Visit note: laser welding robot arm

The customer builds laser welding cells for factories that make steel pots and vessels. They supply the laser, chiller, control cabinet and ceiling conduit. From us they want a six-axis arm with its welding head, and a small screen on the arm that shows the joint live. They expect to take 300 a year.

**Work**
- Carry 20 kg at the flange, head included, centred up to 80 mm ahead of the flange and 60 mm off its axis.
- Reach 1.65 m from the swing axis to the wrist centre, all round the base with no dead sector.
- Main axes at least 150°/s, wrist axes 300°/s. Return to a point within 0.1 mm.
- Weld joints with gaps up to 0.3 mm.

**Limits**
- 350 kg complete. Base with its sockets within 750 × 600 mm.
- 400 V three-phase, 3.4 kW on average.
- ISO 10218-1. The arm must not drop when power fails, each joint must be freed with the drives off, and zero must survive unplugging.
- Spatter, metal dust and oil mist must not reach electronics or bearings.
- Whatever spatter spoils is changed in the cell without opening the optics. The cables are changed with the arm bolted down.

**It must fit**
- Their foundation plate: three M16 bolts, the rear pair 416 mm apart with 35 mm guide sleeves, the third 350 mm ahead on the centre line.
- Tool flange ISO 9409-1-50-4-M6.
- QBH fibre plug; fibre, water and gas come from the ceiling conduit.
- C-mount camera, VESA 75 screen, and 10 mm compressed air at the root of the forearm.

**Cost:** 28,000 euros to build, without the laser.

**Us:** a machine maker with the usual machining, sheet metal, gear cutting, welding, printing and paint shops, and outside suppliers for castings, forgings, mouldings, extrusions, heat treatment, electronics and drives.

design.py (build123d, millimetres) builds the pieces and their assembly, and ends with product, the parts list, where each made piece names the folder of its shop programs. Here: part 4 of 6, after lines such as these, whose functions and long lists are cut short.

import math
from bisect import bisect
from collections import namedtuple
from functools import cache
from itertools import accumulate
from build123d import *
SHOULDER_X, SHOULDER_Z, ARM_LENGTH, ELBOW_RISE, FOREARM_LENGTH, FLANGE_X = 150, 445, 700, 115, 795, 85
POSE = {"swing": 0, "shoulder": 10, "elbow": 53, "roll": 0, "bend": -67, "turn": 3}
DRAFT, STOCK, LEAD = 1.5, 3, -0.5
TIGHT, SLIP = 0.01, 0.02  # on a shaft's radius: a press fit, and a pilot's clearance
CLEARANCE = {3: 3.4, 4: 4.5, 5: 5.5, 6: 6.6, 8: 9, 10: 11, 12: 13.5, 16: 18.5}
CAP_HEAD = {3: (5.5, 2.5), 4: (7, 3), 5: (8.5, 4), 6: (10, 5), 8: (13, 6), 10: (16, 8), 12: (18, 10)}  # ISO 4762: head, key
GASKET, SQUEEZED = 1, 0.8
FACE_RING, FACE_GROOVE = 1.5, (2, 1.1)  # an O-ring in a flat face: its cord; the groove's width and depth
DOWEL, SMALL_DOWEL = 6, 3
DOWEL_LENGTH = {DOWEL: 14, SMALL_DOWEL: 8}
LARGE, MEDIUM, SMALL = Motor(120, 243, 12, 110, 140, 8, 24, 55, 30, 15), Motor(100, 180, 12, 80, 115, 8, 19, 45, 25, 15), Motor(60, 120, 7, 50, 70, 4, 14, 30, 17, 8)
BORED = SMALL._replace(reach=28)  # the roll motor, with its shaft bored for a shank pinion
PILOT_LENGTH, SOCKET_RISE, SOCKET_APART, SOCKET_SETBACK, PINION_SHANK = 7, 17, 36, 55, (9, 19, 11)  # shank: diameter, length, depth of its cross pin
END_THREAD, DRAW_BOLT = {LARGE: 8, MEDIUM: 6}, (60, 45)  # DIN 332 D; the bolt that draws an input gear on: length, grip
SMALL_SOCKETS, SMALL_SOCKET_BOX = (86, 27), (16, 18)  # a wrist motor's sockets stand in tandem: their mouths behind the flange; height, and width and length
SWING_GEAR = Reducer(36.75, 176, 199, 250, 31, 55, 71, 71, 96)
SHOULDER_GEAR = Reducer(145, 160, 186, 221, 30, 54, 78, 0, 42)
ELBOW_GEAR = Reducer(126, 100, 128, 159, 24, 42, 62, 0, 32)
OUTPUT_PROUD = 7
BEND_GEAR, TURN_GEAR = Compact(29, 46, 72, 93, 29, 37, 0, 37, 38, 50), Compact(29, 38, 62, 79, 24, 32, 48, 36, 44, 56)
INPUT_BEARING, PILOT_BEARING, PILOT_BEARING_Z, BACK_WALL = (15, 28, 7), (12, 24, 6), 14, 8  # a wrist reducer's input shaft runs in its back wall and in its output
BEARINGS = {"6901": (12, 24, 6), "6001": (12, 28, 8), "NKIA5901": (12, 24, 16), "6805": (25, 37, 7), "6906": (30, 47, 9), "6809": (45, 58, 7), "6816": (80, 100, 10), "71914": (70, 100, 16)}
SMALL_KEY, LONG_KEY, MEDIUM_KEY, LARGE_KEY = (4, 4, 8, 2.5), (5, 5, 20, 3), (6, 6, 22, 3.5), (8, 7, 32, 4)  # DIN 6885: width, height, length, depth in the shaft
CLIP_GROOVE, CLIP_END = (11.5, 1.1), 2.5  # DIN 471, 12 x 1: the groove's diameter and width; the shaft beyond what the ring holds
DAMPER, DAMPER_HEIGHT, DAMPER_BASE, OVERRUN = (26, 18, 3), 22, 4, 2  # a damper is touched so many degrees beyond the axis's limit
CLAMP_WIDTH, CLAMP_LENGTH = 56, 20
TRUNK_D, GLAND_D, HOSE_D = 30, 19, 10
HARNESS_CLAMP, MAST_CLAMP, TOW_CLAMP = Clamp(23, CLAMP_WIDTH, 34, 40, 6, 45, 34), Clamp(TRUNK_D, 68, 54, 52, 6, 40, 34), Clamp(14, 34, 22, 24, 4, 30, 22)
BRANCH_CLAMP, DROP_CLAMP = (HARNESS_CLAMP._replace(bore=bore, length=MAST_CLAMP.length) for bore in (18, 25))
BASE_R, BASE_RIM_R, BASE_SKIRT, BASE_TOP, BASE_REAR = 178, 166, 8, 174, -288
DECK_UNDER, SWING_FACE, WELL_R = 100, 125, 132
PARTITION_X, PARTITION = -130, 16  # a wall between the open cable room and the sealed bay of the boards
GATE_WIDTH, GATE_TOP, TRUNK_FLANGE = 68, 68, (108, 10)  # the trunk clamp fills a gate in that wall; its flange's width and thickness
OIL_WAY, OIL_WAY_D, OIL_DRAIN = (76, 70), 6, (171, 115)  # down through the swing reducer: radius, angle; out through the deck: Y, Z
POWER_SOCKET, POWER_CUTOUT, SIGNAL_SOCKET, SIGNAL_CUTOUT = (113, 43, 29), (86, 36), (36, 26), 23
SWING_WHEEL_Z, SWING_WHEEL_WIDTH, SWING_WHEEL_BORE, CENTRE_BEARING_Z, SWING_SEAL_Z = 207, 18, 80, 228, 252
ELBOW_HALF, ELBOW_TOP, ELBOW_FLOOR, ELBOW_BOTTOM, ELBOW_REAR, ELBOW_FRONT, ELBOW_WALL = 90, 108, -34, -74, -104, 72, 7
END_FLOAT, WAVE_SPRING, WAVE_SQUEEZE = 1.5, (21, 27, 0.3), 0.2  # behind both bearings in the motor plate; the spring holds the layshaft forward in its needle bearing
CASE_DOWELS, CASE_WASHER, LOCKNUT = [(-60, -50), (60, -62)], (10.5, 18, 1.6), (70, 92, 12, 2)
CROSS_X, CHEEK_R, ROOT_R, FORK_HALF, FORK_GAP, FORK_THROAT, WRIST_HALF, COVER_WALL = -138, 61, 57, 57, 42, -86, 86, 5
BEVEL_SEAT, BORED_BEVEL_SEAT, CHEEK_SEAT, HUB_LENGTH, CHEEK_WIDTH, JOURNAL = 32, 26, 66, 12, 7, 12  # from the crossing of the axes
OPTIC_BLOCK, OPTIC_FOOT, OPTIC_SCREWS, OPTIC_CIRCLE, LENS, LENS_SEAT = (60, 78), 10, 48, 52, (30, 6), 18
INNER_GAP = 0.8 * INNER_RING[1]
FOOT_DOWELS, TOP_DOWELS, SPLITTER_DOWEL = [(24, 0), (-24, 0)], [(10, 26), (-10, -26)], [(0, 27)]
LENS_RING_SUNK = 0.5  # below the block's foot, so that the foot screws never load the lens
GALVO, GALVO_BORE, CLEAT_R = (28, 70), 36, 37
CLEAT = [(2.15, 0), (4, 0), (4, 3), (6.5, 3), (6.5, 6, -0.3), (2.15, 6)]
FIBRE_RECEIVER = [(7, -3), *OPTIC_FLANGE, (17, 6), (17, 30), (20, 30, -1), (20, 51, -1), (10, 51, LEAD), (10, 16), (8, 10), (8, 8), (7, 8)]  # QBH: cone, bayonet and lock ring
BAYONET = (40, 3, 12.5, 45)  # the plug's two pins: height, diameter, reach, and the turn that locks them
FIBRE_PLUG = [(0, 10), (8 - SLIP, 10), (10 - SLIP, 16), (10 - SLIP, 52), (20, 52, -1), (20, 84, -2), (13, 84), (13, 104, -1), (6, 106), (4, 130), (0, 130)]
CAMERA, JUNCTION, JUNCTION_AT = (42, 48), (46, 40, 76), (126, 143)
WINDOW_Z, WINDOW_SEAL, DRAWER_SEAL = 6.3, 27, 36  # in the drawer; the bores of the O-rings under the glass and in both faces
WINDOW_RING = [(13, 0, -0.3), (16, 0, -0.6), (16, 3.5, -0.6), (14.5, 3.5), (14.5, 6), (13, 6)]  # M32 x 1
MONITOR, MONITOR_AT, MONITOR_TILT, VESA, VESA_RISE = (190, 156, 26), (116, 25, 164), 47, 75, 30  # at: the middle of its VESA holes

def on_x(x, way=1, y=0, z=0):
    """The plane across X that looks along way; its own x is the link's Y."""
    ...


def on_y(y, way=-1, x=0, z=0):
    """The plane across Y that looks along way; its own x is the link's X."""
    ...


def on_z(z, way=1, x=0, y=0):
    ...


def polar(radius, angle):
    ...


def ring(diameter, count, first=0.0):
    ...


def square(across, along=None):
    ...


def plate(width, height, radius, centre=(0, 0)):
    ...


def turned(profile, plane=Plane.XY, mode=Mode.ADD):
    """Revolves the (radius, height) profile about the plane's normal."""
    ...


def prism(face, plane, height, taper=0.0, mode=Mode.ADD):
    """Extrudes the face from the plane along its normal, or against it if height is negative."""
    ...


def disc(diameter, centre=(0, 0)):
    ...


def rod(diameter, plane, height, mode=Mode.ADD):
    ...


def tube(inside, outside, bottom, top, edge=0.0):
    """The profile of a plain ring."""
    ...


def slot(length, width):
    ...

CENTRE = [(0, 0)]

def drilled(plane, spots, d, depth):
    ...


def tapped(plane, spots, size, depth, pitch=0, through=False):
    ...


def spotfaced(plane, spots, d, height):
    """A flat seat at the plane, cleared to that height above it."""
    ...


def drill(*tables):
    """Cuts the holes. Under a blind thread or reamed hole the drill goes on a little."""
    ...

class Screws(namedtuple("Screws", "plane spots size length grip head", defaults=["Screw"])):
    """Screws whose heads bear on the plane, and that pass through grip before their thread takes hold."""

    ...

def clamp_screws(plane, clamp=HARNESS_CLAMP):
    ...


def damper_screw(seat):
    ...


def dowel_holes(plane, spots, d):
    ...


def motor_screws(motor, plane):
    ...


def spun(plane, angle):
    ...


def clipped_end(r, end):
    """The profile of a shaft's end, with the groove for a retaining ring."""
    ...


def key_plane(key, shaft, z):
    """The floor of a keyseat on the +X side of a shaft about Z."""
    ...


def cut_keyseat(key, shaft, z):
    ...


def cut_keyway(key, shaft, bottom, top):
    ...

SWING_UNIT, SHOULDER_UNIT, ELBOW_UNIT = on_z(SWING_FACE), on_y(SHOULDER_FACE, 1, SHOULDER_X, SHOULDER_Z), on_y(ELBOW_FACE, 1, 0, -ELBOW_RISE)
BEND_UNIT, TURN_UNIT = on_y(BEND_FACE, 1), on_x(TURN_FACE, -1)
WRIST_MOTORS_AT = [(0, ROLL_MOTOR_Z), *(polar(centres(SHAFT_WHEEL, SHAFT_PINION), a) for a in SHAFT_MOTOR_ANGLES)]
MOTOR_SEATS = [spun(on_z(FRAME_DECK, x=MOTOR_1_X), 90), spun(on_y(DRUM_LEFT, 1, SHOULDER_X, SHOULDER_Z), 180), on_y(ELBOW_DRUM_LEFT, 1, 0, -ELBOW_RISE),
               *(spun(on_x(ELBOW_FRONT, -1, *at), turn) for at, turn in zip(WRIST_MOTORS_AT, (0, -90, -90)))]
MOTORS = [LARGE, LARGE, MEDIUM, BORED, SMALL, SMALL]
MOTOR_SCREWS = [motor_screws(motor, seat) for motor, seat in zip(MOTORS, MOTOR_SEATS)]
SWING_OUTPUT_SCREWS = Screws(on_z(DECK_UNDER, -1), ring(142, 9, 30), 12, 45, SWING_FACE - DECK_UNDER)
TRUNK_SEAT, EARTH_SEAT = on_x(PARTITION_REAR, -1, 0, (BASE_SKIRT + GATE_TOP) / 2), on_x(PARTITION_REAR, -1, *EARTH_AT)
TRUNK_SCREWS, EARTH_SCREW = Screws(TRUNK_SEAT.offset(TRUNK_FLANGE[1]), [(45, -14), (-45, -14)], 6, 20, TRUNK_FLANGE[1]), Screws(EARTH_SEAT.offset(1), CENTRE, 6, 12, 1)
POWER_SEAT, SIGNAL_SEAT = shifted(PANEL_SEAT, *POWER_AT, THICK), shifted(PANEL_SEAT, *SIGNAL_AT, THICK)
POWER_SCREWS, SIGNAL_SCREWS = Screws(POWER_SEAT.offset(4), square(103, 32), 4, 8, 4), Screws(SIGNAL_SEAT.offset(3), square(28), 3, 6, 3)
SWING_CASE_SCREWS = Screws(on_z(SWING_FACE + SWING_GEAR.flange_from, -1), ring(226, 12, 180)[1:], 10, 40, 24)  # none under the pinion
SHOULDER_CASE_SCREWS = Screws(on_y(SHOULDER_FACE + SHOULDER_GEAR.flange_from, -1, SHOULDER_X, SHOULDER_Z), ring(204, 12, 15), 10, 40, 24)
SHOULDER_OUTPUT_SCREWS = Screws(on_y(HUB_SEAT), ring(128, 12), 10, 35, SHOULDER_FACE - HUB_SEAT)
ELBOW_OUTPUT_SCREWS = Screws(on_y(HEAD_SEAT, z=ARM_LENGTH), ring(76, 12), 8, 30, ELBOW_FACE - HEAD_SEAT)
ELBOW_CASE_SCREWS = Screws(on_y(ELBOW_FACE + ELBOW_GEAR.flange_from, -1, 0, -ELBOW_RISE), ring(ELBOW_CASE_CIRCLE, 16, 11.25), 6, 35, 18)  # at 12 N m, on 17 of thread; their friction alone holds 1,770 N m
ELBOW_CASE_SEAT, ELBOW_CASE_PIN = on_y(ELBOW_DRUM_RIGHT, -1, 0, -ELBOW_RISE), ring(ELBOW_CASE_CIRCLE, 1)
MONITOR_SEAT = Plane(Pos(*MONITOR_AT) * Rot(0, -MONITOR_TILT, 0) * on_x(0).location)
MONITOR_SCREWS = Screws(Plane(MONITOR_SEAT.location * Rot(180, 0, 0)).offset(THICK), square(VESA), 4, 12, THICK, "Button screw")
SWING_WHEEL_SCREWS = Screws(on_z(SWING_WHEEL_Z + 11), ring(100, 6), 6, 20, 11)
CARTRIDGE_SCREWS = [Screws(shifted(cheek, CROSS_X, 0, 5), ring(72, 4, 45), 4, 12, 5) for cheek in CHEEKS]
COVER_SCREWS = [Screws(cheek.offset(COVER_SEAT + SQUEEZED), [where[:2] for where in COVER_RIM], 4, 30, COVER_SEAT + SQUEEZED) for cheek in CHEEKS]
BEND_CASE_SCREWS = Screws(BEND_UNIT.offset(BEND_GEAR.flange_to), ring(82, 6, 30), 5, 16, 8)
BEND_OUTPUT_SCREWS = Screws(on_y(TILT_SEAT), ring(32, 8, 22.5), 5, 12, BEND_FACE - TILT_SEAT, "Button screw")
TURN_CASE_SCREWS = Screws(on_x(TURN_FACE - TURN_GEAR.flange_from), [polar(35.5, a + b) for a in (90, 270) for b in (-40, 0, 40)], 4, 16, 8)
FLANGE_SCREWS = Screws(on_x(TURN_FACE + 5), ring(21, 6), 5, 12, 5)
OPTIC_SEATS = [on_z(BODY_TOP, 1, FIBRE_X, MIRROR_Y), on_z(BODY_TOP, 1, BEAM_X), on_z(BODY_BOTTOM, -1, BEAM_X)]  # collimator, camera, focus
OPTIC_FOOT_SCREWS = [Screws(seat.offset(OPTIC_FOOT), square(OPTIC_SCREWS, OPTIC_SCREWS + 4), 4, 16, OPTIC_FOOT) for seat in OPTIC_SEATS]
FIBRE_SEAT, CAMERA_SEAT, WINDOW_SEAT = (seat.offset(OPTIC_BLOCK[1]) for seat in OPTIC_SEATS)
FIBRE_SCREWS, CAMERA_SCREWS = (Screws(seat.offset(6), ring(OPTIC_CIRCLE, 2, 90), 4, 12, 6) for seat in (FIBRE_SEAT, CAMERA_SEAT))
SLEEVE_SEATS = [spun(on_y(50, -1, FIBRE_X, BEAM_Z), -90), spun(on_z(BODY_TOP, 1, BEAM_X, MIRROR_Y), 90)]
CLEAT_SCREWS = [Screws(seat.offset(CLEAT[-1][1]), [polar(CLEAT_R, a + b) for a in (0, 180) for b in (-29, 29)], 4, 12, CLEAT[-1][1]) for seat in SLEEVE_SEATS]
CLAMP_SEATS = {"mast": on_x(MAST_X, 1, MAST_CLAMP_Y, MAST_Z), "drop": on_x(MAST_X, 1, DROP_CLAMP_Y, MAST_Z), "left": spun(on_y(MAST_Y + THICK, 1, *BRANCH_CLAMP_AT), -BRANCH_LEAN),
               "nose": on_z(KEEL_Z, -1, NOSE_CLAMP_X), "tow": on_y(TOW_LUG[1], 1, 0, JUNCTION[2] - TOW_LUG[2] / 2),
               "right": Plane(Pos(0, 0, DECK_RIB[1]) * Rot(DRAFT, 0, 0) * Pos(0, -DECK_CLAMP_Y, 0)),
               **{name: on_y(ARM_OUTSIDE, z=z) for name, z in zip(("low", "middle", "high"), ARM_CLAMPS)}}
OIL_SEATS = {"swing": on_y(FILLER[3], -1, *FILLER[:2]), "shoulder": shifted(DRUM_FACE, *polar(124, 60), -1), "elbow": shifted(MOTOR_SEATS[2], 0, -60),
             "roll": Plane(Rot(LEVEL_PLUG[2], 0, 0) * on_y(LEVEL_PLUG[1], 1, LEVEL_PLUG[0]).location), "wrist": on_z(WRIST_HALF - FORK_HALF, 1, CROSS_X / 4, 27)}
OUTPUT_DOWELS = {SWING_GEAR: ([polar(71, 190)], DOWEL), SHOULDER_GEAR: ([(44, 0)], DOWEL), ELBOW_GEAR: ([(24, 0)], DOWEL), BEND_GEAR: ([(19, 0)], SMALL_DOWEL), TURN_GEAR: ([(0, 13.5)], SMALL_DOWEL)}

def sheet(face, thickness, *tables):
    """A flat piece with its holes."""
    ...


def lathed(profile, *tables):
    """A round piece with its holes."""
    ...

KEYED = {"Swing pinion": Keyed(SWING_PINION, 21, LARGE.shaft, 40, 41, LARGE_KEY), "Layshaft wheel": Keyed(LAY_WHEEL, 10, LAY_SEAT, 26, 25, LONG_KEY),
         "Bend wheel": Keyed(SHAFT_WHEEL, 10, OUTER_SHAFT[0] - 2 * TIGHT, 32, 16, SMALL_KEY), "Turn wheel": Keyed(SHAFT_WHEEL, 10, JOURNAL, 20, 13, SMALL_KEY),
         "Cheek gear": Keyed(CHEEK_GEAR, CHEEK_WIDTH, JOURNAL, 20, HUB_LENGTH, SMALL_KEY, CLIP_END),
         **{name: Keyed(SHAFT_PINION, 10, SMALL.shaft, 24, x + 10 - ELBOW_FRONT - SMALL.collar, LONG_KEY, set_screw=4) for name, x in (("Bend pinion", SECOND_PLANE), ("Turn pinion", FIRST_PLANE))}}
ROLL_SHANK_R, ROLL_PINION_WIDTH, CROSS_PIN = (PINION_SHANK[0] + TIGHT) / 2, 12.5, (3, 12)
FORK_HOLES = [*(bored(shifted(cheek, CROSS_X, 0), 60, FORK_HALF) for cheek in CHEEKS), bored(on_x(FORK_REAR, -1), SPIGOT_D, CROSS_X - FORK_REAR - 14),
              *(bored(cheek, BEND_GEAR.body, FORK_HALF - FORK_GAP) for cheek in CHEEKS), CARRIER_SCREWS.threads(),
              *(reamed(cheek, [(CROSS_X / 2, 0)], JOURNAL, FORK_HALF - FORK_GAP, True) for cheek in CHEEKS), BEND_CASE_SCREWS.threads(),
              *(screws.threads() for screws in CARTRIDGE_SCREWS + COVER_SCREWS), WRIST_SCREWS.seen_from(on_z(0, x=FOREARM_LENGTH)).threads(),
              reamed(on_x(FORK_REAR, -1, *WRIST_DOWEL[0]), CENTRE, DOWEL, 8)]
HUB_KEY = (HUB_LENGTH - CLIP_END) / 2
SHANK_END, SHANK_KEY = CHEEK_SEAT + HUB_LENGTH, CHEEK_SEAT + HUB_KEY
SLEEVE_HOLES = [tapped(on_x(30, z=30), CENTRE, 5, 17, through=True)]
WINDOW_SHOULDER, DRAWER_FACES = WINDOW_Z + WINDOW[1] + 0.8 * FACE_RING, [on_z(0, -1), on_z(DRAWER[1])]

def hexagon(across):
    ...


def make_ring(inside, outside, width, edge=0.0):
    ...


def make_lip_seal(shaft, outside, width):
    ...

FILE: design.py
@cache
def make_retaining_ring():
    with BuildPart() as clip:
        prism(disc(14.4, (0.35, 0)), Plane.XY, 1)
        prism(plate(5, 8, 1.5, (-6.4, 0)), Plane.XY, 1)
        prism(plate(8, 1, 0, (-7, 0)), Plane.XY, 1, mode=Mode.SUBTRACT)
        drill(drilled(on_z(1), CENTRE, CLIP_GROOVE[0], 1), drilled(on_z(1), [(-7.2, 2.2), (-7.2, -2.2)], 1.7, 1))
    return clip.part


@cache
def make_wave_spring():
    """Three waves, a little higher than the gap that they fill."""
    *rims, strip = WAVE_SPRING
    rise = (END_FLOAT + WAVE_SQUEEZE - strip) / 2
    edges = [Edge.make_spline([Vector(*polar(d / 2, a), rise - polar(rise, 3 * a)[0]) for a in range(0, 360, 15)], periodic=True, parameters=list(range(25))) for d in rims]
    with BuildPart() as spring:
        add(Solid.extrude(Face.make_surface_from_curves(*edges), (0, 0, strip)))
    return spring.part


@cache
def make_key(key):
    return sheet(slot(key[2], key[0]), key[1])


def motor_rings(motor):
    """The rings inside a motor: inside, outside, from, width."""
    f, length, journal = motor.frame, motor.length, motor.journal
    return {"stator": (0.5 * f + 1, 0.86 * f, round(0.13 * length), round(0.47 * length)), "brake": (journal + 1, 0.86 * f, round(0.63 * length), round(0.13 * length)),
            "resolver": (journal + 1, 0.52 * f, round(0.88 * length), round(0.08 * length)), "bearing": (journal, 0.52 * f, round(0.03 * length), round(0.06 * length))}


def motor_o_ring(motor):
    return motor.pilot - (3 if motor.frame == SMALL.frame else 3.2), 2


def motor_sockets(motor):
    """The mouths of the power and the resolver socket."""
    if motor.frame == SMALL.frame:
        return [on_z(z, 1, motor.frame / 2 + 7) for z in SMALL_SOCKETS]
    return [on_z(motor.length - SOCKET_SETBACK, -1, motor.frame / 2 + SOCKET_RISE, way * SOCKET_APART / 2) for way in (1, -1)]


@cache
def make_motor_housing(motor):
    f, rings, pilot = motor.frame, motor_rings(motor), motor.pilot / 2 - SLIP
    notch = CAP_HEAD[motor.screw][0] / 2 + 1.5
    with BuildPart() as housing:
        prism(plate(f, f, f / 12), Plane.XY, motor.length)
        chamfer(housing.edges().group_by(Axis.Z)[-1], 2)
        for centre in square(motor.circle / math.sqrt(2) + 40 - 2 * notch):
            prism(plate(40, 40, notch, centre), on_z(motor.flange), motor.length, mode=Mode.SUBTRACT)
        for seam in (0.12, 0.62, 0.87):
            prism(Face(plate(f + 2, f + 2, 0).wire(), [plate(f - 1.6, f - 1.6, 0).wire()]), on_z(round(seam * motor.length)), 1, mode=Mode.SUBTRACT)
        turned([(0, -PILOT_LENGTH), (pilot, -PILOT_LENGTH, LEAD), (pilot, -5), (motor_o_ring(motor)[0] / 2, -5), (motor_o_ring(motor)[0] / 2, -2.4), (pilot, -2.4), (pilot, 0), (0, 0)])
        journal, seat, front, _ = rings["bearing"]
        wide, start, end = rings["stator"][1] / 2, rings["stator"][2], sum(rings["brake"][2:])
        turned([(0, -PILOT_LENGTH), (journal / 2 + 0.2, -PILOT_LENGTH), (journal / 2 + 0.2, front), (seat / 2, front), (seat / 2, start), (wide, start), (wide, end), (seat / 2, end),
                (seat / 2, motor.length - 3), (0, motor.length - 3)], mode=Mode.SUBTRACT)
        if motor.frame == SMALL.frame:
            for mouth, size in zip(motor_sockets(motor), ((10, 14.2), (7.3, 13.3))):
                prism(plate(*SMALL_SOCKET_BOX, 1, (-1, 0)), mouth, -SMALL_SOCKET_BOX[1])
                prism(plate(*size, 0), mouth, -10, mode=Mode.SUBTRACT)
        else:
            prism(plate(2 * SOCKET_RISE + 2, 64, 4, (f / 2 + SOCKET_RISE - 3, 0)), on_z(motor.length - 40), 34)
            for mouth, size in zip(motor_sockets(motor), (23 if motor is LARGE else 17, 12)):
                rod(size, mouth, -15)
        drill(motor_screws(motor, Plane.XY).clear())
    return housing.part


def make_motor_ring(motor, name):
    inside, outside, _, width = motor_rings(motor)[name]
    return make_ring(inside, outside, width)


def motor_key(motor):
    return {LARGE: LARGE_KEY, MEDIUM: MEDIUM_KEY, SMALL: LONG_KEY}[motor], motor.shaft, -(motor.reach + motor.collar) / 2


def shaft_end_thread(motor):
    return tapped(on_z(-motor.reach, -1), CENTRE, END_THREAD[motor], 19)


@cache
def make_motor_rotor(motor):
    rings, r = motor_rings(motor), motor.shaft / 2
    journal, (bore, _, start, width) = motor.journal / 2, rings["stator"]
    shoulder, end = sum(rings["bearing"][2:]), sum(rings["resolver"][2:])
    with BuildPart() as rotor:
        turned([(0, -motor.reach), (r, -motor.reach, LEAD), (r, -motor.collar), (journal, -motor.collar), (journal, shoulder), (journal + 2, shoulder), (journal + 2, start), (bore / 2 - 0.5, start),
                (bore / 2 - 0.5, start + width), (journal, start + width), (journal, end), (0, end)])
        if motor is BORED:
            rod(PINION_SHANK[0], on_z(-motor.reach), PINION_SHANK[1] + 1, Mode.SUBTRACT)
            drill(drilled(on_x(r, z=PINION_SHANK[2] - motor.reach), CENTRE, CROSS_PIN[0], motor.shaft))
        else:
            cut_keyseat(*motor_key(motor))
        if motor in END_THREAD:
            drill(shaft_end_thread(motor))
    return rotor.part


ARM_ON_FRAME, ARM_UNDER_ELBOW = on_z(-SHOULDER_Z, x=-SHOULDER_X), on_z(ARM_LENGTH + ELBOW_RISE)
CASE_BOLTS = {SWING_GEAR: SWING_CASE_SCREWS.seen_from(SWING_UNIT), SHOULDER_GEAR: SHOULDER_CASE_SCREWS.seen_from(SHOULDER_UNIT), ELBOW_GEAR: ELBOW_CASE_SCREWS.seen_from(ELBOW_UNIT),
              BEND_GEAR: BEND_CASE_SCREWS.seen_from(BEND_UNIT), TURN_GEAR: TURN_CASE_SCREWS.seen_from(TURN_UNIT)}
OUTPUT_THREADS = {SWING_GEAR: SWING_OUTPUT_SCREWS.seen_from(SWING_UNIT).threads(), SHOULDER_GEAR: SHOULDER_OUTPUT_SCREWS.seen_from(ARM_ON_FRAME).seen_from(SHOULDER_UNIT).threads(),
                  ELBOW_GEAR: ELBOW_OUTPUT_SCREWS.seen_from(ARM_UNDER_ELBOW).seen_from(ELBOW_UNIT).threads(), BEND_GEAR: BEND_OUTPUT_SCREWS.seen_from(BEND_UNIT).threads(),
                  TURN_GEAR: FLANGE_SCREWS.seen_from(TURN_UNIT).threads()}
CENTRE_GEAR_THREADS = SWING_WHEEL_SCREWS.seen_from(SWING_UNIT).threads(10)
INPUT_FROM, SUN_D, MAIN_BEARING = 40, 22, (16, 10, 6)  # the main bearings: from, width, half their section


def reducer_o_ring(unit):
    return unit.body - 3.2, 2


@cache
def make_reducer_case(unit):
    (start, width, half), r, body, groove = MAIN_BEARING, unit.output / 2, unit.body / 2 - SLIP, reducer_o_ring(unit)[0] / 2
    dowels = [dowel_holes(on_z(unit.flange_to), ELBOW_CASE_PIN, DOWEL)] if unit is ELBOW_GEAR else []
    return lathed([(r + half, OUTPUT_PROUD), (body, OUTPUT_PROUD, -1), (body, unit.flange_from), (unit.flange / 2, unit.flange_from, -1), (unit.flange / 2, unit.flange_to, -1), (body, unit.flange_to),
                   (body, unit.flange_to + 4.7), (groove, unit.flange_to + 4.7), (groove, unit.flange_to + 7.3), (body, unit.flange_to + 7.3), (body, unit.length, -1), (r + half, unit.length),
                   (r + half, unit.length - width - 3), (r - half + 0.5, unit.length - width - 3), (r - half + 0.5, start + width), (r + half, start + width)], CASE_BOLTS[unit].clear(), *dowels)


@cache
def make_reducer_output(unit):
    (start, _, half), r, room = MAIN_BEARING, unit.output / 2, (unit.input if unit.bore else SUN_D) / 2 + 0.05
    (where,), dowel = OUTPUT_DOWELS[unit]
    oil_way = [drilled(on_z(unit.length), [polar(*OIL_WAY)], OIL_WAY_D, unit.length)] if unit is SWING_GEAR else []  # through a crankshaft's open bearings
    return lathed([(unit.bore / 2, 0), (r - SLIP, 0, -1), (r - SLIP, start), (r - half, start), (r - half, unit.length - 3), (r, unit.length - 3), (r, unit.length), (room, unit.length),
                   (room, INPUT_FROM - 0.5), (unit.bore / 2, INPUT_FROM - 0.5)], OUTPUT_THREADS[unit], dowel_holes(on_z(0, -1, *where), CENTRE, dowel), *oil_way)


def make_main_bearing(unit):
    return make_ring(unit.output - 2 * MAIN_BEARING[2], unit.output + 2 * MAIN_BEARING[2], MAIN_BEARING[1])


def make_output_seal(unit):
    return make_lip_seal(unit.output - 2 * SLIP, unit.output + 2 * MAIN_BEARING[2], 7)


@cache
def make_centre_gear():
    """The hollow input of the swing reducer."""
    top, end, bore, r = SWING_WHEEL_Z - SWING_FACE, CENTRE_BEARING_Z + 10 - SWING_FACE, SWING_GEAR.bore / 2, SWING_GEAR.input / 2
    return lathed([(bore, INPUT_FROM), (r, INPUT_FROM), (r, top - 13), (44, top - 13), (44, top - 10), (57, top - 10), (57, top), ((SWING_WHEEL_BORE + TIGHT) / 2, top),
                   ((SWING_WHEEL_BORE + TIGHT) / 2, end, LEAD), (bore, end)], CENTRE_GEAR_THREADS)


@cache
def make_input_gear(unit, motor, distance):
    """The input shaft that comes with a reducer, keyed and bolted to a motor whose flange lies at that distance."""
    end, floor, head = distance - motor.collar, distance - motor.reach - 1, distance - motor.reach - DRAW_BOLT[1]
    hole, well = CLEARANCE[END_THREAD[motor]] / 2, CAP_HEAD[END_THREAD[motor]][0] / 2 + 0.5
    with BuildPart() as gear:
        turned([(well, INPUT_FROM), (SUN_D / 2, INPUT_FROM, -1), (SUN_D / 2, floor - 18), (unit.input / 2, floor - 8), (unit.input / 2, end, LEAD), (motor.shaft / 2, end, LEAD), (motor.shaft / 2, floor),
                (hole, floor), (hole, head), (well, head)])
        cut_keyway(*motor_key(motor)[:2], floor, end)
    return gear.part


@cache
def make_compact_case(unit):
    r, back = unit.output / 2 + 0.05, [(unit.pilot / 2 - SLIP, unit.flange_to), (unit.pilot / 2 - SLIP, unit.length, LEAD)] if unit.pilot else []
    seat, wall = INPUT_BEARING[1] / 2, unit.length - BACK_WALL
    return lathed([(r, 3), (unit.body / 2 - SLIP, 3, LEAD), (unit.body / 2 - SLIP, unit.flange_from), (unit.flange / 2, unit.flange_from), (unit.flange / 2, unit.flange_to), *back,
                   (seat - 1.5, unit.length), (seat - 1.5, wall + INPUT_BEARING[2]), (seat, wall + INPUT_BEARING[2]), (seat, wall), (r, wall)], CASE_BOLTS[unit].clear())


@cache
def make_compact_output(unit):
    r, ((where,), dowel) = unit.output / 2 - SLIP, OUTPUT_DOWELS[unit]
    seat, top = PILOT_BEARING[1] / 2, unit.length - BACK_WALL - 0.05
    return lathed([(0, 4), (5, 4), (5, 0, LEAD), (r, 0, LEAD), (r, top), (seat + 3, top), (seat + 3, top - 0.5), (seat, top - 0.5), (seat, PILOT_BEARING_Z), (seat - 1.5, PILOT_BEARING_Z),
                   (seat - 1.5, PILOT_BEARING_Z - 1), (0, PILOT_BEARING_Z - 1)], OUTPUT_THREADS[unit], dowel_holes(on_z(0, -1, *where), CENTRE, dowel))


@cache
def make_compact_input(unit):
    front, rear, start, end = PILOT_BEARING[0] / 2, INPUT_BEARING[0] / 2, PILOT_BEARING_Z + PILOT_BEARING[2], unit.length - BACK_WALL
    rollers, stub = PILOT_BEARING[1] / 2 - 0.05, JOURNAL / 2 - TIGHT  # its keyed gear slides on with retaining compound, which spares the bearings a press
    with BuildPart() as shaft:
        turned([(0, PILOT_BEARING_Z), (front, PILOT_BEARING_Z), (front, start), (front + 1.5, start), (front + 1.5, start + 1), (rollers, start + 1), (rollers, end - 1), (rear + 1.5, end - 1),
                (rear + 1.5, end), (rear, end), (rear, unit.shoulder), (stub, unit.shoulder), *clipped_end(stub, unit.stub)])
        cut_keyseat(SMALL_KEY, JOURNAL, unit.shoulder + HUB_KEY)
    return shaft.part


@cache
def make_locknut():
    with BuildPart() as nut:
        turned([(LOCKNUT[0] / 2, 0), (42, 0), (LOCKNUT[1] / 2, 2.5), (LOCKNUT[1] / 2, LOCKNUT[2]), (LOCKNUT[0] / 2, LOCKNUT[2])])
        for centre in ring(LOCKNUT[1], 4):
            prism(plate(8, 8, 0, centre), Plane.XY, LOCKNUT[2], mode=Mode.SUBTRACT)
    return nut.part


@cache
def make_damper():
    """It is squeezed between two cast lugs; its screw only keeps it in place."""
    return sheet(plate(*DAMPER), DAMPER_HEIGHT, damper_screw(Plane.XY).clear(), spotfaced(on_z(DAMPER_BASE), CENTRE, 9, DAMPER_HEIGHT))


@cache
def make_oil_plug():
    with BuildPart() as plug:
        turned([(0, -8), (5, -8, LEAD), (5, 0), (7, 0), (7, 3, LEAD), (0, 3)])
        prism(hexagon(5), on_z(3), -5, mode=Mode.SUBTRACT)
    return plug.part


def flared(bore, length):
    return [(0, 0), (bore / 2 + 2, 0), (bore / 2, 3), (bore / 2, length - 3), (bore / 2 + 2, length), (0, length)]


@cache
def make_clamp(sizes):
    screws = clamp_screws(Plane.XY, sizes)
    with BuildPart() as clamp:
        prism(plate(sizes.width, CLAMP_LENGTH, 5), Plane.XY, sizes.height)
        turned(flared(sizes.bore, CLAMP_LENGTH), on_y(CLAMP_LENGTH / 2, z=sizes.height / 2), Mode.SUBTRACT)
        drill(screws.clear(), screws.seats(sizes.height))
    return clamp.part


@cache
def make_trunk_clamp():
    (width, flange), height = TRUNK_FLANGE, GATE_TOP - BASE_SKIRT
    with BuildPart() as clamp:
        prism(plate(width, height, 2), Plane.XY, flange)
        prism(plate(GATE_WIDTH, height, 0), Plane.XY, -PARTITION)
        turned(flared(TRUNK_D, PARTITION + flange), on_z(-PARTITION), Mode.SUBTRACT)
        drill(TRUNK_SCREWS.seen_from(TRUNK_SEAT).clear())
    return clamp.part


@cache
def make_fitting(thread, length, across, height, bore, floor=0):
    """A gland or hose fitting: a thread below its face, a hexagon and a dome above."""
    with BuildPart() as fitting:
        prism(hexagon(across), Plane.XY, height / 3)
        turned([(0, -length), (thread / 2, -length, LEAD), (thread / 2, 0), (across / 2 - 1, 0), (across / 2 - 1, height, 1), (0, height)])
        rod(bore, on_z(floor - length), length + height, Mode.SUBTRACT)
    return fitting.part


GLAND, BULKHEAD, GAS_FITTING = (32, 10, 38, 22, GLAND_D), (16, 14, 19, 12, 6), (5, 4, 10, 14, 2.5)
OUTLET_MOUTH = on_y(24, 1, z=11)


@cache
def make_bulkhead_nut():
    return sheet(hexagon(19), 5, drilled(on_z(5), CENTRE, BULKHEAD[0], 5))


@cache
def make_air_outlet():
    with BuildPart() as outlet:
        turned([(0, -10), (4, -10, LEAD), (4, 0), (9, 0), (9, 21, -1), (0, 21)])
        turned([(3, 0), (7.5, 0, LEAD), (7.5, -52, LEAD), (3, -52)], OUTLET_MOUTH)
    return outlet.part


@cache
def make_power_socket():
    with BuildPart() as socket:
        prism(plate(*POWER_SOCKET[:2], 4), Plane.XY, 4)
        prism(plate(93, POWER_SOCKET[1], 5), on_z(4), POWER_SOCKET[2] - 4)
        prism(plate(84, 34, 3), Plane.XY, POWER_SOCKET[2], mode=Mode.SUBTRACT)
        drill(POWER_SCREWS.seen_from(POWER_SEAT).clear())
    return socket.part


@cache
def make_power_insert():
    return sheet(plate(84 + 4 * TIGHT, 34 + 4 * TIGHT, 3), POWER_SOCKET[2])


@cache
def make_signal_socket():
    with BuildPart() as socket:
        prism(plate(SIGNAL_SOCKET[0], SIGNAL_SOCKET[0], 3), Plane.XY, 3)
        rod(26, on_z(3), SIGNAL_SOCKET[1] - 3)
        drill(SIGNAL_SCREWS.seen_from(SIGNAL_SEAT).clear(), drilled(on_z(SIGNAL_SOCKET[1]), CENTRE, 21, SIGNAL_SOCKET[1]))
    return socket.part


@cache
def make_scanner():
    with BuildPart() as scanner:
        turned([(0, -24), (3, -24), (3, -8), (GALVO[0] / 2 - SLIP, -8), (GALVO[0] / 2 - SLIP, GALVO[1] - 8, LEAD), (0, GALVO[1] - 8)])
        prism(plate(24, 30, -5), Plane((0, 0, -38), (1, -1, 0), (1, 1, 0)), 2.5)
    return scanner.part


@cache
def make_cleat():
    return lathed(CLEAT)


WATER_PORTS = [on_z(96, 1, 0, y) for y in (-16.5, 16.5)]


@cache
def make_fibre_receiver():
    """Its contacts close the fibre's safety loop only while the plug is seated and locked; they and its dust seal are left undrawn"""
    z, pin, reach, turn = BAYONET
    with BuildPart() as receiver:
        turned(FIBRE_RECEIVER)
        turned(tube(0, 2 * reach + 0.4, z - pin / 2 - 0.1, z + pin / 2), mode=Mode.SUBTRACT)
        prism(plate(2 * reach + 0.6, pin + 0.4, 0), spun(on_z(z), turn), 20, mode=Mode.SUBTRACT)
        drill(FIBRE_SCREWS.seen_from(FIBRE_SEAT).clear())
    return receiver.part


@cache
def make_fibre_plug():
    z, pin, reach, _ = BAYONET
    with BuildPart() as plug:
        turned(FIBRE_PLUG)
        rod(pin, on_x(-reach, z=z), 2 * reach)
        for port in WATER_PORTS:
            turned(tube(3, 6, -13, 0), port)
    return plug.part


CAMERA_THREAD, MONITOR_THREADS = tapped(on_z(0, -1), CENTRE, 25.4, 6.5, 0.794), MONITOR_SCREWS.seen_from(MONITOR_SEAT).threads()
MONITOR_MOUTH = on_y(-VESA_RISE - MONITOR[1] / 2 - 6, -1, 78, MONITOR[2] / 2)


@cache
def make_camera():
    with BuildPart() as camera:
        prism(plate(CAMERA[0], CAMERA[0], 3), Plane.XY, CAMERA[1])
        turned(tube(5, 8, CAMERA[1], CAMERA[1] + 6))
        drill(CAMERA_THREAD)
    return camera.part


SCREEN, SCREEN_AT, SCREEN_ROOM = (MONITOR[0] - 26, MONITOR[1] - 30), (0, 2 - VESA_RISE), 1.5


@cache
def make_monitor():
    with BuildPart() as monitor:
        prism(plate(*MONITOR[:2], 4, (0, -VESA_RISE)), Plane.XY, MONITOR[2])
        chamfer(monitor.edges().group_by(Axis.Z)[0], 3)
        prism(plate(*(side + 2 * SCREEN_ROOM for side in SCREEN), SCREEN_ROOM, SCREEN_AT), on_z(MONITOR[2]), -3, mode=Mode.SUBTRACT)
        turned(tube(5, 8, -6, 0), MONITOR_MOUTH)
        drill(MONITOR_THREADS)
    return monitor.part


@cache
def make_screen():
    return sheet(plate(*SCREEN, 0, SCREEN_AT), 2)


BASE = Rot(0, 0, -90)
FRAME = BASE * Rot(0, 0, POSE["swing"])

ARM = FRAME * Pos(SHOULDER_X, 0, SHOULDER_Z) * Rot(0, POSE["shoulder"], 0)
ELBOW = ARM * Pos(0, 0, ARM_LENGTH) * Rot(0, POSE["elbow"], 0) * Pos(0, 0, ELBOW_RISE)
FOREARM = ELBOW * Rot(POSE["roll"], 0, 0)
WRIST = FOREARM * Pos(FOREARM_LENGTH, 0, 0)
TILT = WRIST * Rot(0, POSE["bend"], 0)
FLANGE = TILT * Rot(POSE["turn"], 0, 0)
HEAD = FLANGE * Pos(FLANGE_X, 0, 0)

# ---- Putting it together, with the base on an open stand. Each step gives its copies their place, their body and their joins.
# The motor plate, the roll wheel, the seal sleeve, both wrist reducers, the trunnion and the seal carrier are bedded in flange sealant, and the gear rooms are filled last; neither sealant nor oil is drawn
PLACES, BODY_OF, JOINS = {}, {}, []


def at(link, *planes):
    for plane in planes:
        link = link * plane.location
    return link


def way_of(place, direction=(0, 0, 1)):
    return [round(v, 6) for v in (place * Pos(*direction)).position - place.position]


def spot(place, *point):
    return [round(v, 3) for v in (place * Pos(*point or (0, 0, 0))).position]


def copy(piece, body, place, **joins):
    PLACES.setdefault(piece, []).append(place)
    name = f"{piece}-{len(PLACES[piece])}"
    BODY_OF[name] = body
    JOINS.extend([name, other, how] for how, other in joins.items() if other)
    return name


def step(names, place, travel):
    """The copies come in along the place's Z: from above it, or from below if travel is negative."""
    return {"put": names, "from": way_of(place, (0, 0, math.copysign(1, travel))), "travel": abs(travel)} if travel else {"put": names}


def fit(piece, body, place, travel=0, **joins):
    return step([copy(piece, body, place, **joins)], place, travel)


def screwed(screws, body, link, beyond=150):
    face = at(link, screws.plane)
    return step([copy(f"{screws.head} M{screws.size}x{screws.length}", body, face * Pos(*where)) for where in screws.spots], face, screws.length + beyond)


def screwed_from_aside(screws, body, link):
    face = at(link, screws.plane)
    return [{"put": [name], "path": [way_of(face, (0, 0, screws.length + 20)), way_of(face, (3 * u, 3 * v, 0))]} for name, (u, v) in zip(screwed(screws, body, link)["put"], screws.spots)]


def group(name, place, travel, *steps):
    return [{"group": name, "steps": list(steps)}, step([f"@{name}"], place, travel)]


def bearing(size, place, travel, shaft, housing):
    """shaft, housing: the copy that each ring is pressed on, or None where it slides, and its body."""
    return step([copy(f"Bearing {size} {part}", body, place, press=seat) for part, (seat, body) in (("inner ring", shaft), ("outer ring", housing))], place, travel)


def keyed(body, place, key, shaft, z, out=None):
    seat = at(place, key_plane(key, shaft, z))
    put = fit("Key {}x{}x{}".format(*key), body, seat, 40)
    return {"put": put["put"], "path": [way_of(seat, (0, 0, key[3] + 0.5)), out]} if out else put


def dowelled(body, face, spots, d, into):
    """Dowels that are pressed half way into the face."""
    return step([copy(f"Dowel {d}x{DOWEL_LENGTH[d]}", body, face * Pos(*where, -DOWEL_LENGTH[d] / 2), press=into) for where in spots], face, 30)


def clocked(body, face, spots, d, into):
    """Beside a spigot or opposite a dowel, a diamond pin sets only the angle: its lands lie along the circle."""
    (u, v), = spots
    return fit(f"Diamond pin {d}x{DOWEL_LENGTH[d]}", body, face * Pos(u, v) * Rot(0, 0, math.degrees(math.atan2(v, u))), 30, press=into)


MOTOR_NAMES = {LARGE: "Large motor", MEDIUM: "Medium motor", BORED: "Roll motor", SMALL: "Small motor"}
REDUCER_NAMES = {SWING_GEAR: "Swing reducer", SHOULDER_GEAR: "Shoulder reducer", ELBOW_GEAR: "Elbow reducer", BEND_GEAR: "Bend reducer", TURN_GEAR: "Turn reducer"}


def motor_unit(axis, body, link, rotor=None):
    motor = MOTORS[axis - 1]
    name, place, rings = MOTOR_NAMES[motor], at(link, MOTOR_SEATS[axis - 1]), motor_rings(motor)
    return {"put": [copy(f"{name} housing", body, place), copy(f"{name} rotor", f"rotor {axis}", rotor or place), copy(f"{name} O-ring", body, place * Pos(0, 0, -3.7)),
                    *(copy(f"{name} {part}", body, place * Pos(0, 0, ring_[2])) for part, ring_ in rings.items()), copy(f"{name} bearing", body, place * Pos(0, 0, round(0.79 * motor.length)))]}


def geared_motor(axis, body, link, unit, gear):
    """A motor with its reducer's input gear, which is drawn on to the shaft first."""
    motor, place, rotor = MOTORS[axis - 1], at(link, MOTOR_SEATS[axis - 1]), f"rotor {axis}"
    bolt = Screws(on_z(-motor.reach - DRAW_BOLT[1], -1), CENTRE, END_THREAD[motor], *DRAW_BOLT)
    return [*group(f"motor {axis}", place, 200, motor_unit(axis, body, link), keyed(rotor, place, *motor_key(motor)), fit(f"{REDUCER_NAMES[unit]} input", rotor, gear, -60), screwed(bolt, rotor, place)),
            screwed(MOTOR_SCREWS[axis - 1], body, link)]


def reducer_unit(unit, body, place, driven, turn):
    name = REDUCER_NAMES[unit]
    return [copy(f"{name} case", body, place), copy(f"{name} output", driven, place * Rot(0, 0, turn)),
            *(copy(f"{name} bearing", body, place * Pos(0, 0, z)) for z in (MAIN_BEARING[0], unit.length - MAIN_BEARING[1] - 3)), copy(f"{name} seal", body, place * Pos(0, 0, OUTPUT_PROUD + 1)),
            copy(f"{name} O-ring", body, place * Pos(0, 0, unit.flange_to + 6))]


def compact_unit(unit, body, place, driven, turn, shaft, phase):
    name = REDUCER_NAMES[unit]
    return [{"put": [copy(f"{name} case", body, place), copy(f"{name} output", driven, place * Rot(0, 0, turn)), copy(f"{name} input", shaft, place * Rot(0, 0, phase)),
                     copy(f"{name} bearing", body, place * Pos(0, 0, unit.length - BACK_WALL)), copy(f"{name} pilot bearing", driven, place * Pos(0, 0, PILOT_BEARING_Z))]},
            keyed(shaft, place * Rot(0, 0, phase), SMALL_KEY, JOURNAL, unit.shoulder + HUB_KEY)]


def damped(seats, body, link):
    return [put for seat in seats for put in (fit("Damper", body, at(link, seat), 60), screwed(damper_screw(seat), body, link))]


def plugged(body, link, *seats):
    return [fit("Oil plug", body, at(link, seat), 200) for seat in seats]


def along_x(x, way=1, where=(0, 0), phase=0.0, link=ELBOW):
    return at(link, spun(on_x(x, way, *where), way * phase))


def across_wrist(y, way, x=0):
    """The cheek gears and their shafts stand with their keys up."""
    return at(WRIST, spun(on_y(y, way, x), -way * 90))


def bevel_cartridge(name, gear, housing, carrier, body, way, x, washer, face):
    """A bevel shaft in two bearings, with a cheek gear's key on its outer end, and the shim that sets its mesh. It stands on its head for both bearings."""
    place = at(TILT if carrier == "tilt" else WRIST, on_y(0, way, x))
    under, first, shaft = fit(washer, carrier, place * Pos(0, 0, face), 60), fit(housing, carrier, place), fit(gear, body, across_wrist(0, way, x))
    seats = (shaft["put"][0], body), (first["put"][0], carrier)
    return [under, *group(name, place, 90, first, *group(f"{name} bevel", place, -80, shaft, bearing("6901", place * Pos(0, 0, BEVEL_SEAT), 60, *seats)),
                          bearing("6901", place * Pos(0, 0, CHEEK_SEAT - 6), 30, *seats), keyed(body, across_wrist(0, way, x), SMALL_KEY, JOURNAL, SHANK_KEY))]


def cheek(side, way, ends):
    """The spur train in one cheek, and its cover. ends: the shaft and body at the root, and at the bend axis."""
    face, index = at(WRIST, on_y(way * FORK_HALF, way)), way < 0
    pin, seat = fit("Idler pin", "forearm", face * Pos(CROSS_X / 2, 0), 40, press="Wrist fork-1"), face * Pos(CROSS_X / 2, 0, SHANK_END - CHEEK_WIDTH - FORK_HALF)
    idler, cover = fit("Idler gear", f"{side} idler", seat), face * Pos(0, 0, SQUEEZED)
    return [pin, *group(f"{side} idler", seat, 40, idler, bearing("6901", seat, -20, (pin["put"][0], "forearm"), (idler["put"][0], f"{side} idler"))),
            *(fit("Cheek gear", body, across_wrist(way * SHANK_END, -way, x), -40, **{"glue" if "reducer" in shaft else "press": shaft}) for x, (shaft, body) in zip((CROSS_X, 0), ends)),
            *(fit("Retaining ring", body, across_wrist(way * (SHANK_END - CLIP_END), way, x), 20, snap=shaft) for x, (shaft, body) in zip((CROSS_X, 0), ends)),
            fit("Retaining ring", "forearm", seat * Pos(0, 0, BEARINGS["6901"][2]), 20, snap=pin["put"][0]), fit("Cheek gasket", "forearm", face, 60),
            fit("Side cover", "forearm", cover, 60), screwed(COVER_SCREWS[index], "forearm", WRIST), fit("Oil plug", "forearm", at(cover, OIL_SEATS["wrist"]), 30)]


def wrist_motor(axis, pinion, phase):
    where, body = WRIST_MOTORS_AT[axis - 4], f"rotor {axis}"
    rotor = along_x(ELBOW_FRONT, -1, where, phase)
    unit = motor_unit(axis, "elbow", ELBOW, rotor)
    shaft = unit["put"][1]
    if sizes := KEYED.get(pinion):
        place = along_x(ELBOW_FRONT + SMALL.collar + sizes.length, -1, where, phase)
        gear = [keyed(body, rotor, *motor_key(SMALL)), fit(pinion, body, place, -40), fit("Set screw M4x5", body, at(place, sizes.threads()[0].plane), 30)]
    else:
        place = along_x(ELBOW_FRONT + BORED.reach, 1, where, phase)
        gear = [fit(pinion, body, place, 40, press=shaft), fit("Spring pin", body, at(place, on_x(-CROSS_PIN[1] / 2, z=-PINION_SHANK[2])), 30, press=shaft)]
    return [*group(f"motor {axis}", rotor, 200, unit, *gear), screwed(MOTOR_SCREWS[axis - 1], "elbow", ELBOW)]


def optic(index, glass):
    place = at(HEAD, OPTIC_SEATS[index])
    inner = [fit("Inner window", "flange", place * Pos(0, 0, LENS_SEAT + INNER_GAP), -40),
             fit("Inner O-ring", "flange", place * Pos(0, 0, LENS_SEAT + INNER_GAP / 2), -40)] if glass == "Focusing lens" else []
    return [dowelled("flange", place, FOOT_DOWELS[:1], SMALL_DOWEL, "Head body-1"), clocked("flange", place, FOOT_DOWELS[1:], SMALL_DOWEL, "Head body-1"),
            *group(glass.lower(), place, 120, fit("Optic block", "flange", place), *inner, fit(glass, "flange", place * Pos(0, 0, LENS_SEAT - LENS[1]), -40),
                   fit("Lens ring", "flange", place * Pos(0, 0, LENS_RING_SUNK), -40)),
            screwed(OPTIC_FOOT_SCREWS[index], "flange", HEAD)]


def scanner(index):
    place = at(HEAD, SLEEVE_SEATS[index])
    return [*group(f"scanner {index + 1}", place, 150, fit("Motor sleeve", "flange", place), fit("Scanner", "flange", place, -100),
                   fit("Set screw M5x10", "flange", at(place, SLEEVE_HOLES[0].plane) * Pos(0, 0, GALVO[0] / 2 - SLIP - 20), 30)),
            step([copy("Servo cleat", "flange", place * Pos(*where)) for where in CLEAT_SCREWS[index].spots], place, 130), screwed(CLEAT_SCREWS[index], "flange", HEAD)]


def window_drawer(window):
    """The glass is clamped on an O-ring, and the drawer seals against the blocks above and below it."""
    place, sunk = window * Pos(0, 0, 0.05), FACE_RING / 2 - FACE_GROOVE[1]
    return group("drawer", at(window, on_x(0)), 120, fit("Window drawer", "flange", place), fit("Window O-ring", "flange", place * Pos(0, 0, WINDOW_SHOULDER - 0.4 * FACE_RING), -20),
                 fit("Protective window", "flange", place * Pos(0, 0, WINDOW_Z), -20), fit("Window ring", "flange", place * Pos(0, 0, WINDOW_Z - WINDOW_RING[-1][1]), -20),
                 *(fit("Drawer O-ring", "flange", at(place, face.offset(sunk)), 20) for face in DRAWER_FACES))


CLAMP_SIZES = {"Harness clamp": HARNESS_CLAMP, "Mast clamp": MAST_CLAMP, "Drop clamp": DROP_CLAMP, "Branch clamp": BRANCH_CLAMP, "Tow clamp": TOW_CLAMP}
CLAMPS = {"mast": ("Mast clamp", "frame", FRAME), "drop": ("Drop clamp", "frame", FRAME), "left": ("Branch clamp", "frame", FRAME), "right": ("Harness clamp", "frame", FRAME),
          **dict.fromkeys(("low", "middle", "high"), ("Harness clamp", "lower arm", ARM)), "nose": ("Harness clamp", "elbow", ELBOW)}
HOLDS = {}


def hold(by, place):
    """A clamp that is closed over its harness, which runs along the place's Z."""
    return {"by": by, "after": by, "at": spot(place), "along": way_of(place)}


def clamped(name, piece, body, link, aside=None):
    """aside: the way by which clamp and screws come in under what overhangs them."""
    seat, sizes = CLAMP_SEATS[name], CLAMP_SIZES[piece]
    puts = [fit(piece, body, at(link, seat), 100), screwed(clamp_screws(seat, sizes), body, link)]
    HOLDS[name] = hold(puts[0]["put"][0], at(link, seat, on_y(0, 1, z=sizes.height / 2)))
    return [{"put": put["put"], "path": [way_of(at(link, seat), (0, 0, sizes.length + 1)), way_of(link, aside)]} for put in puts] if aside else puts


def bulkhead(body, face, thickness):
    return [fit("Air bulkhead", body, face * Pos(0, 0, thickness), 40), fit("Bulkhead nut", body, face * Pos(0, 0, -5), -30)]
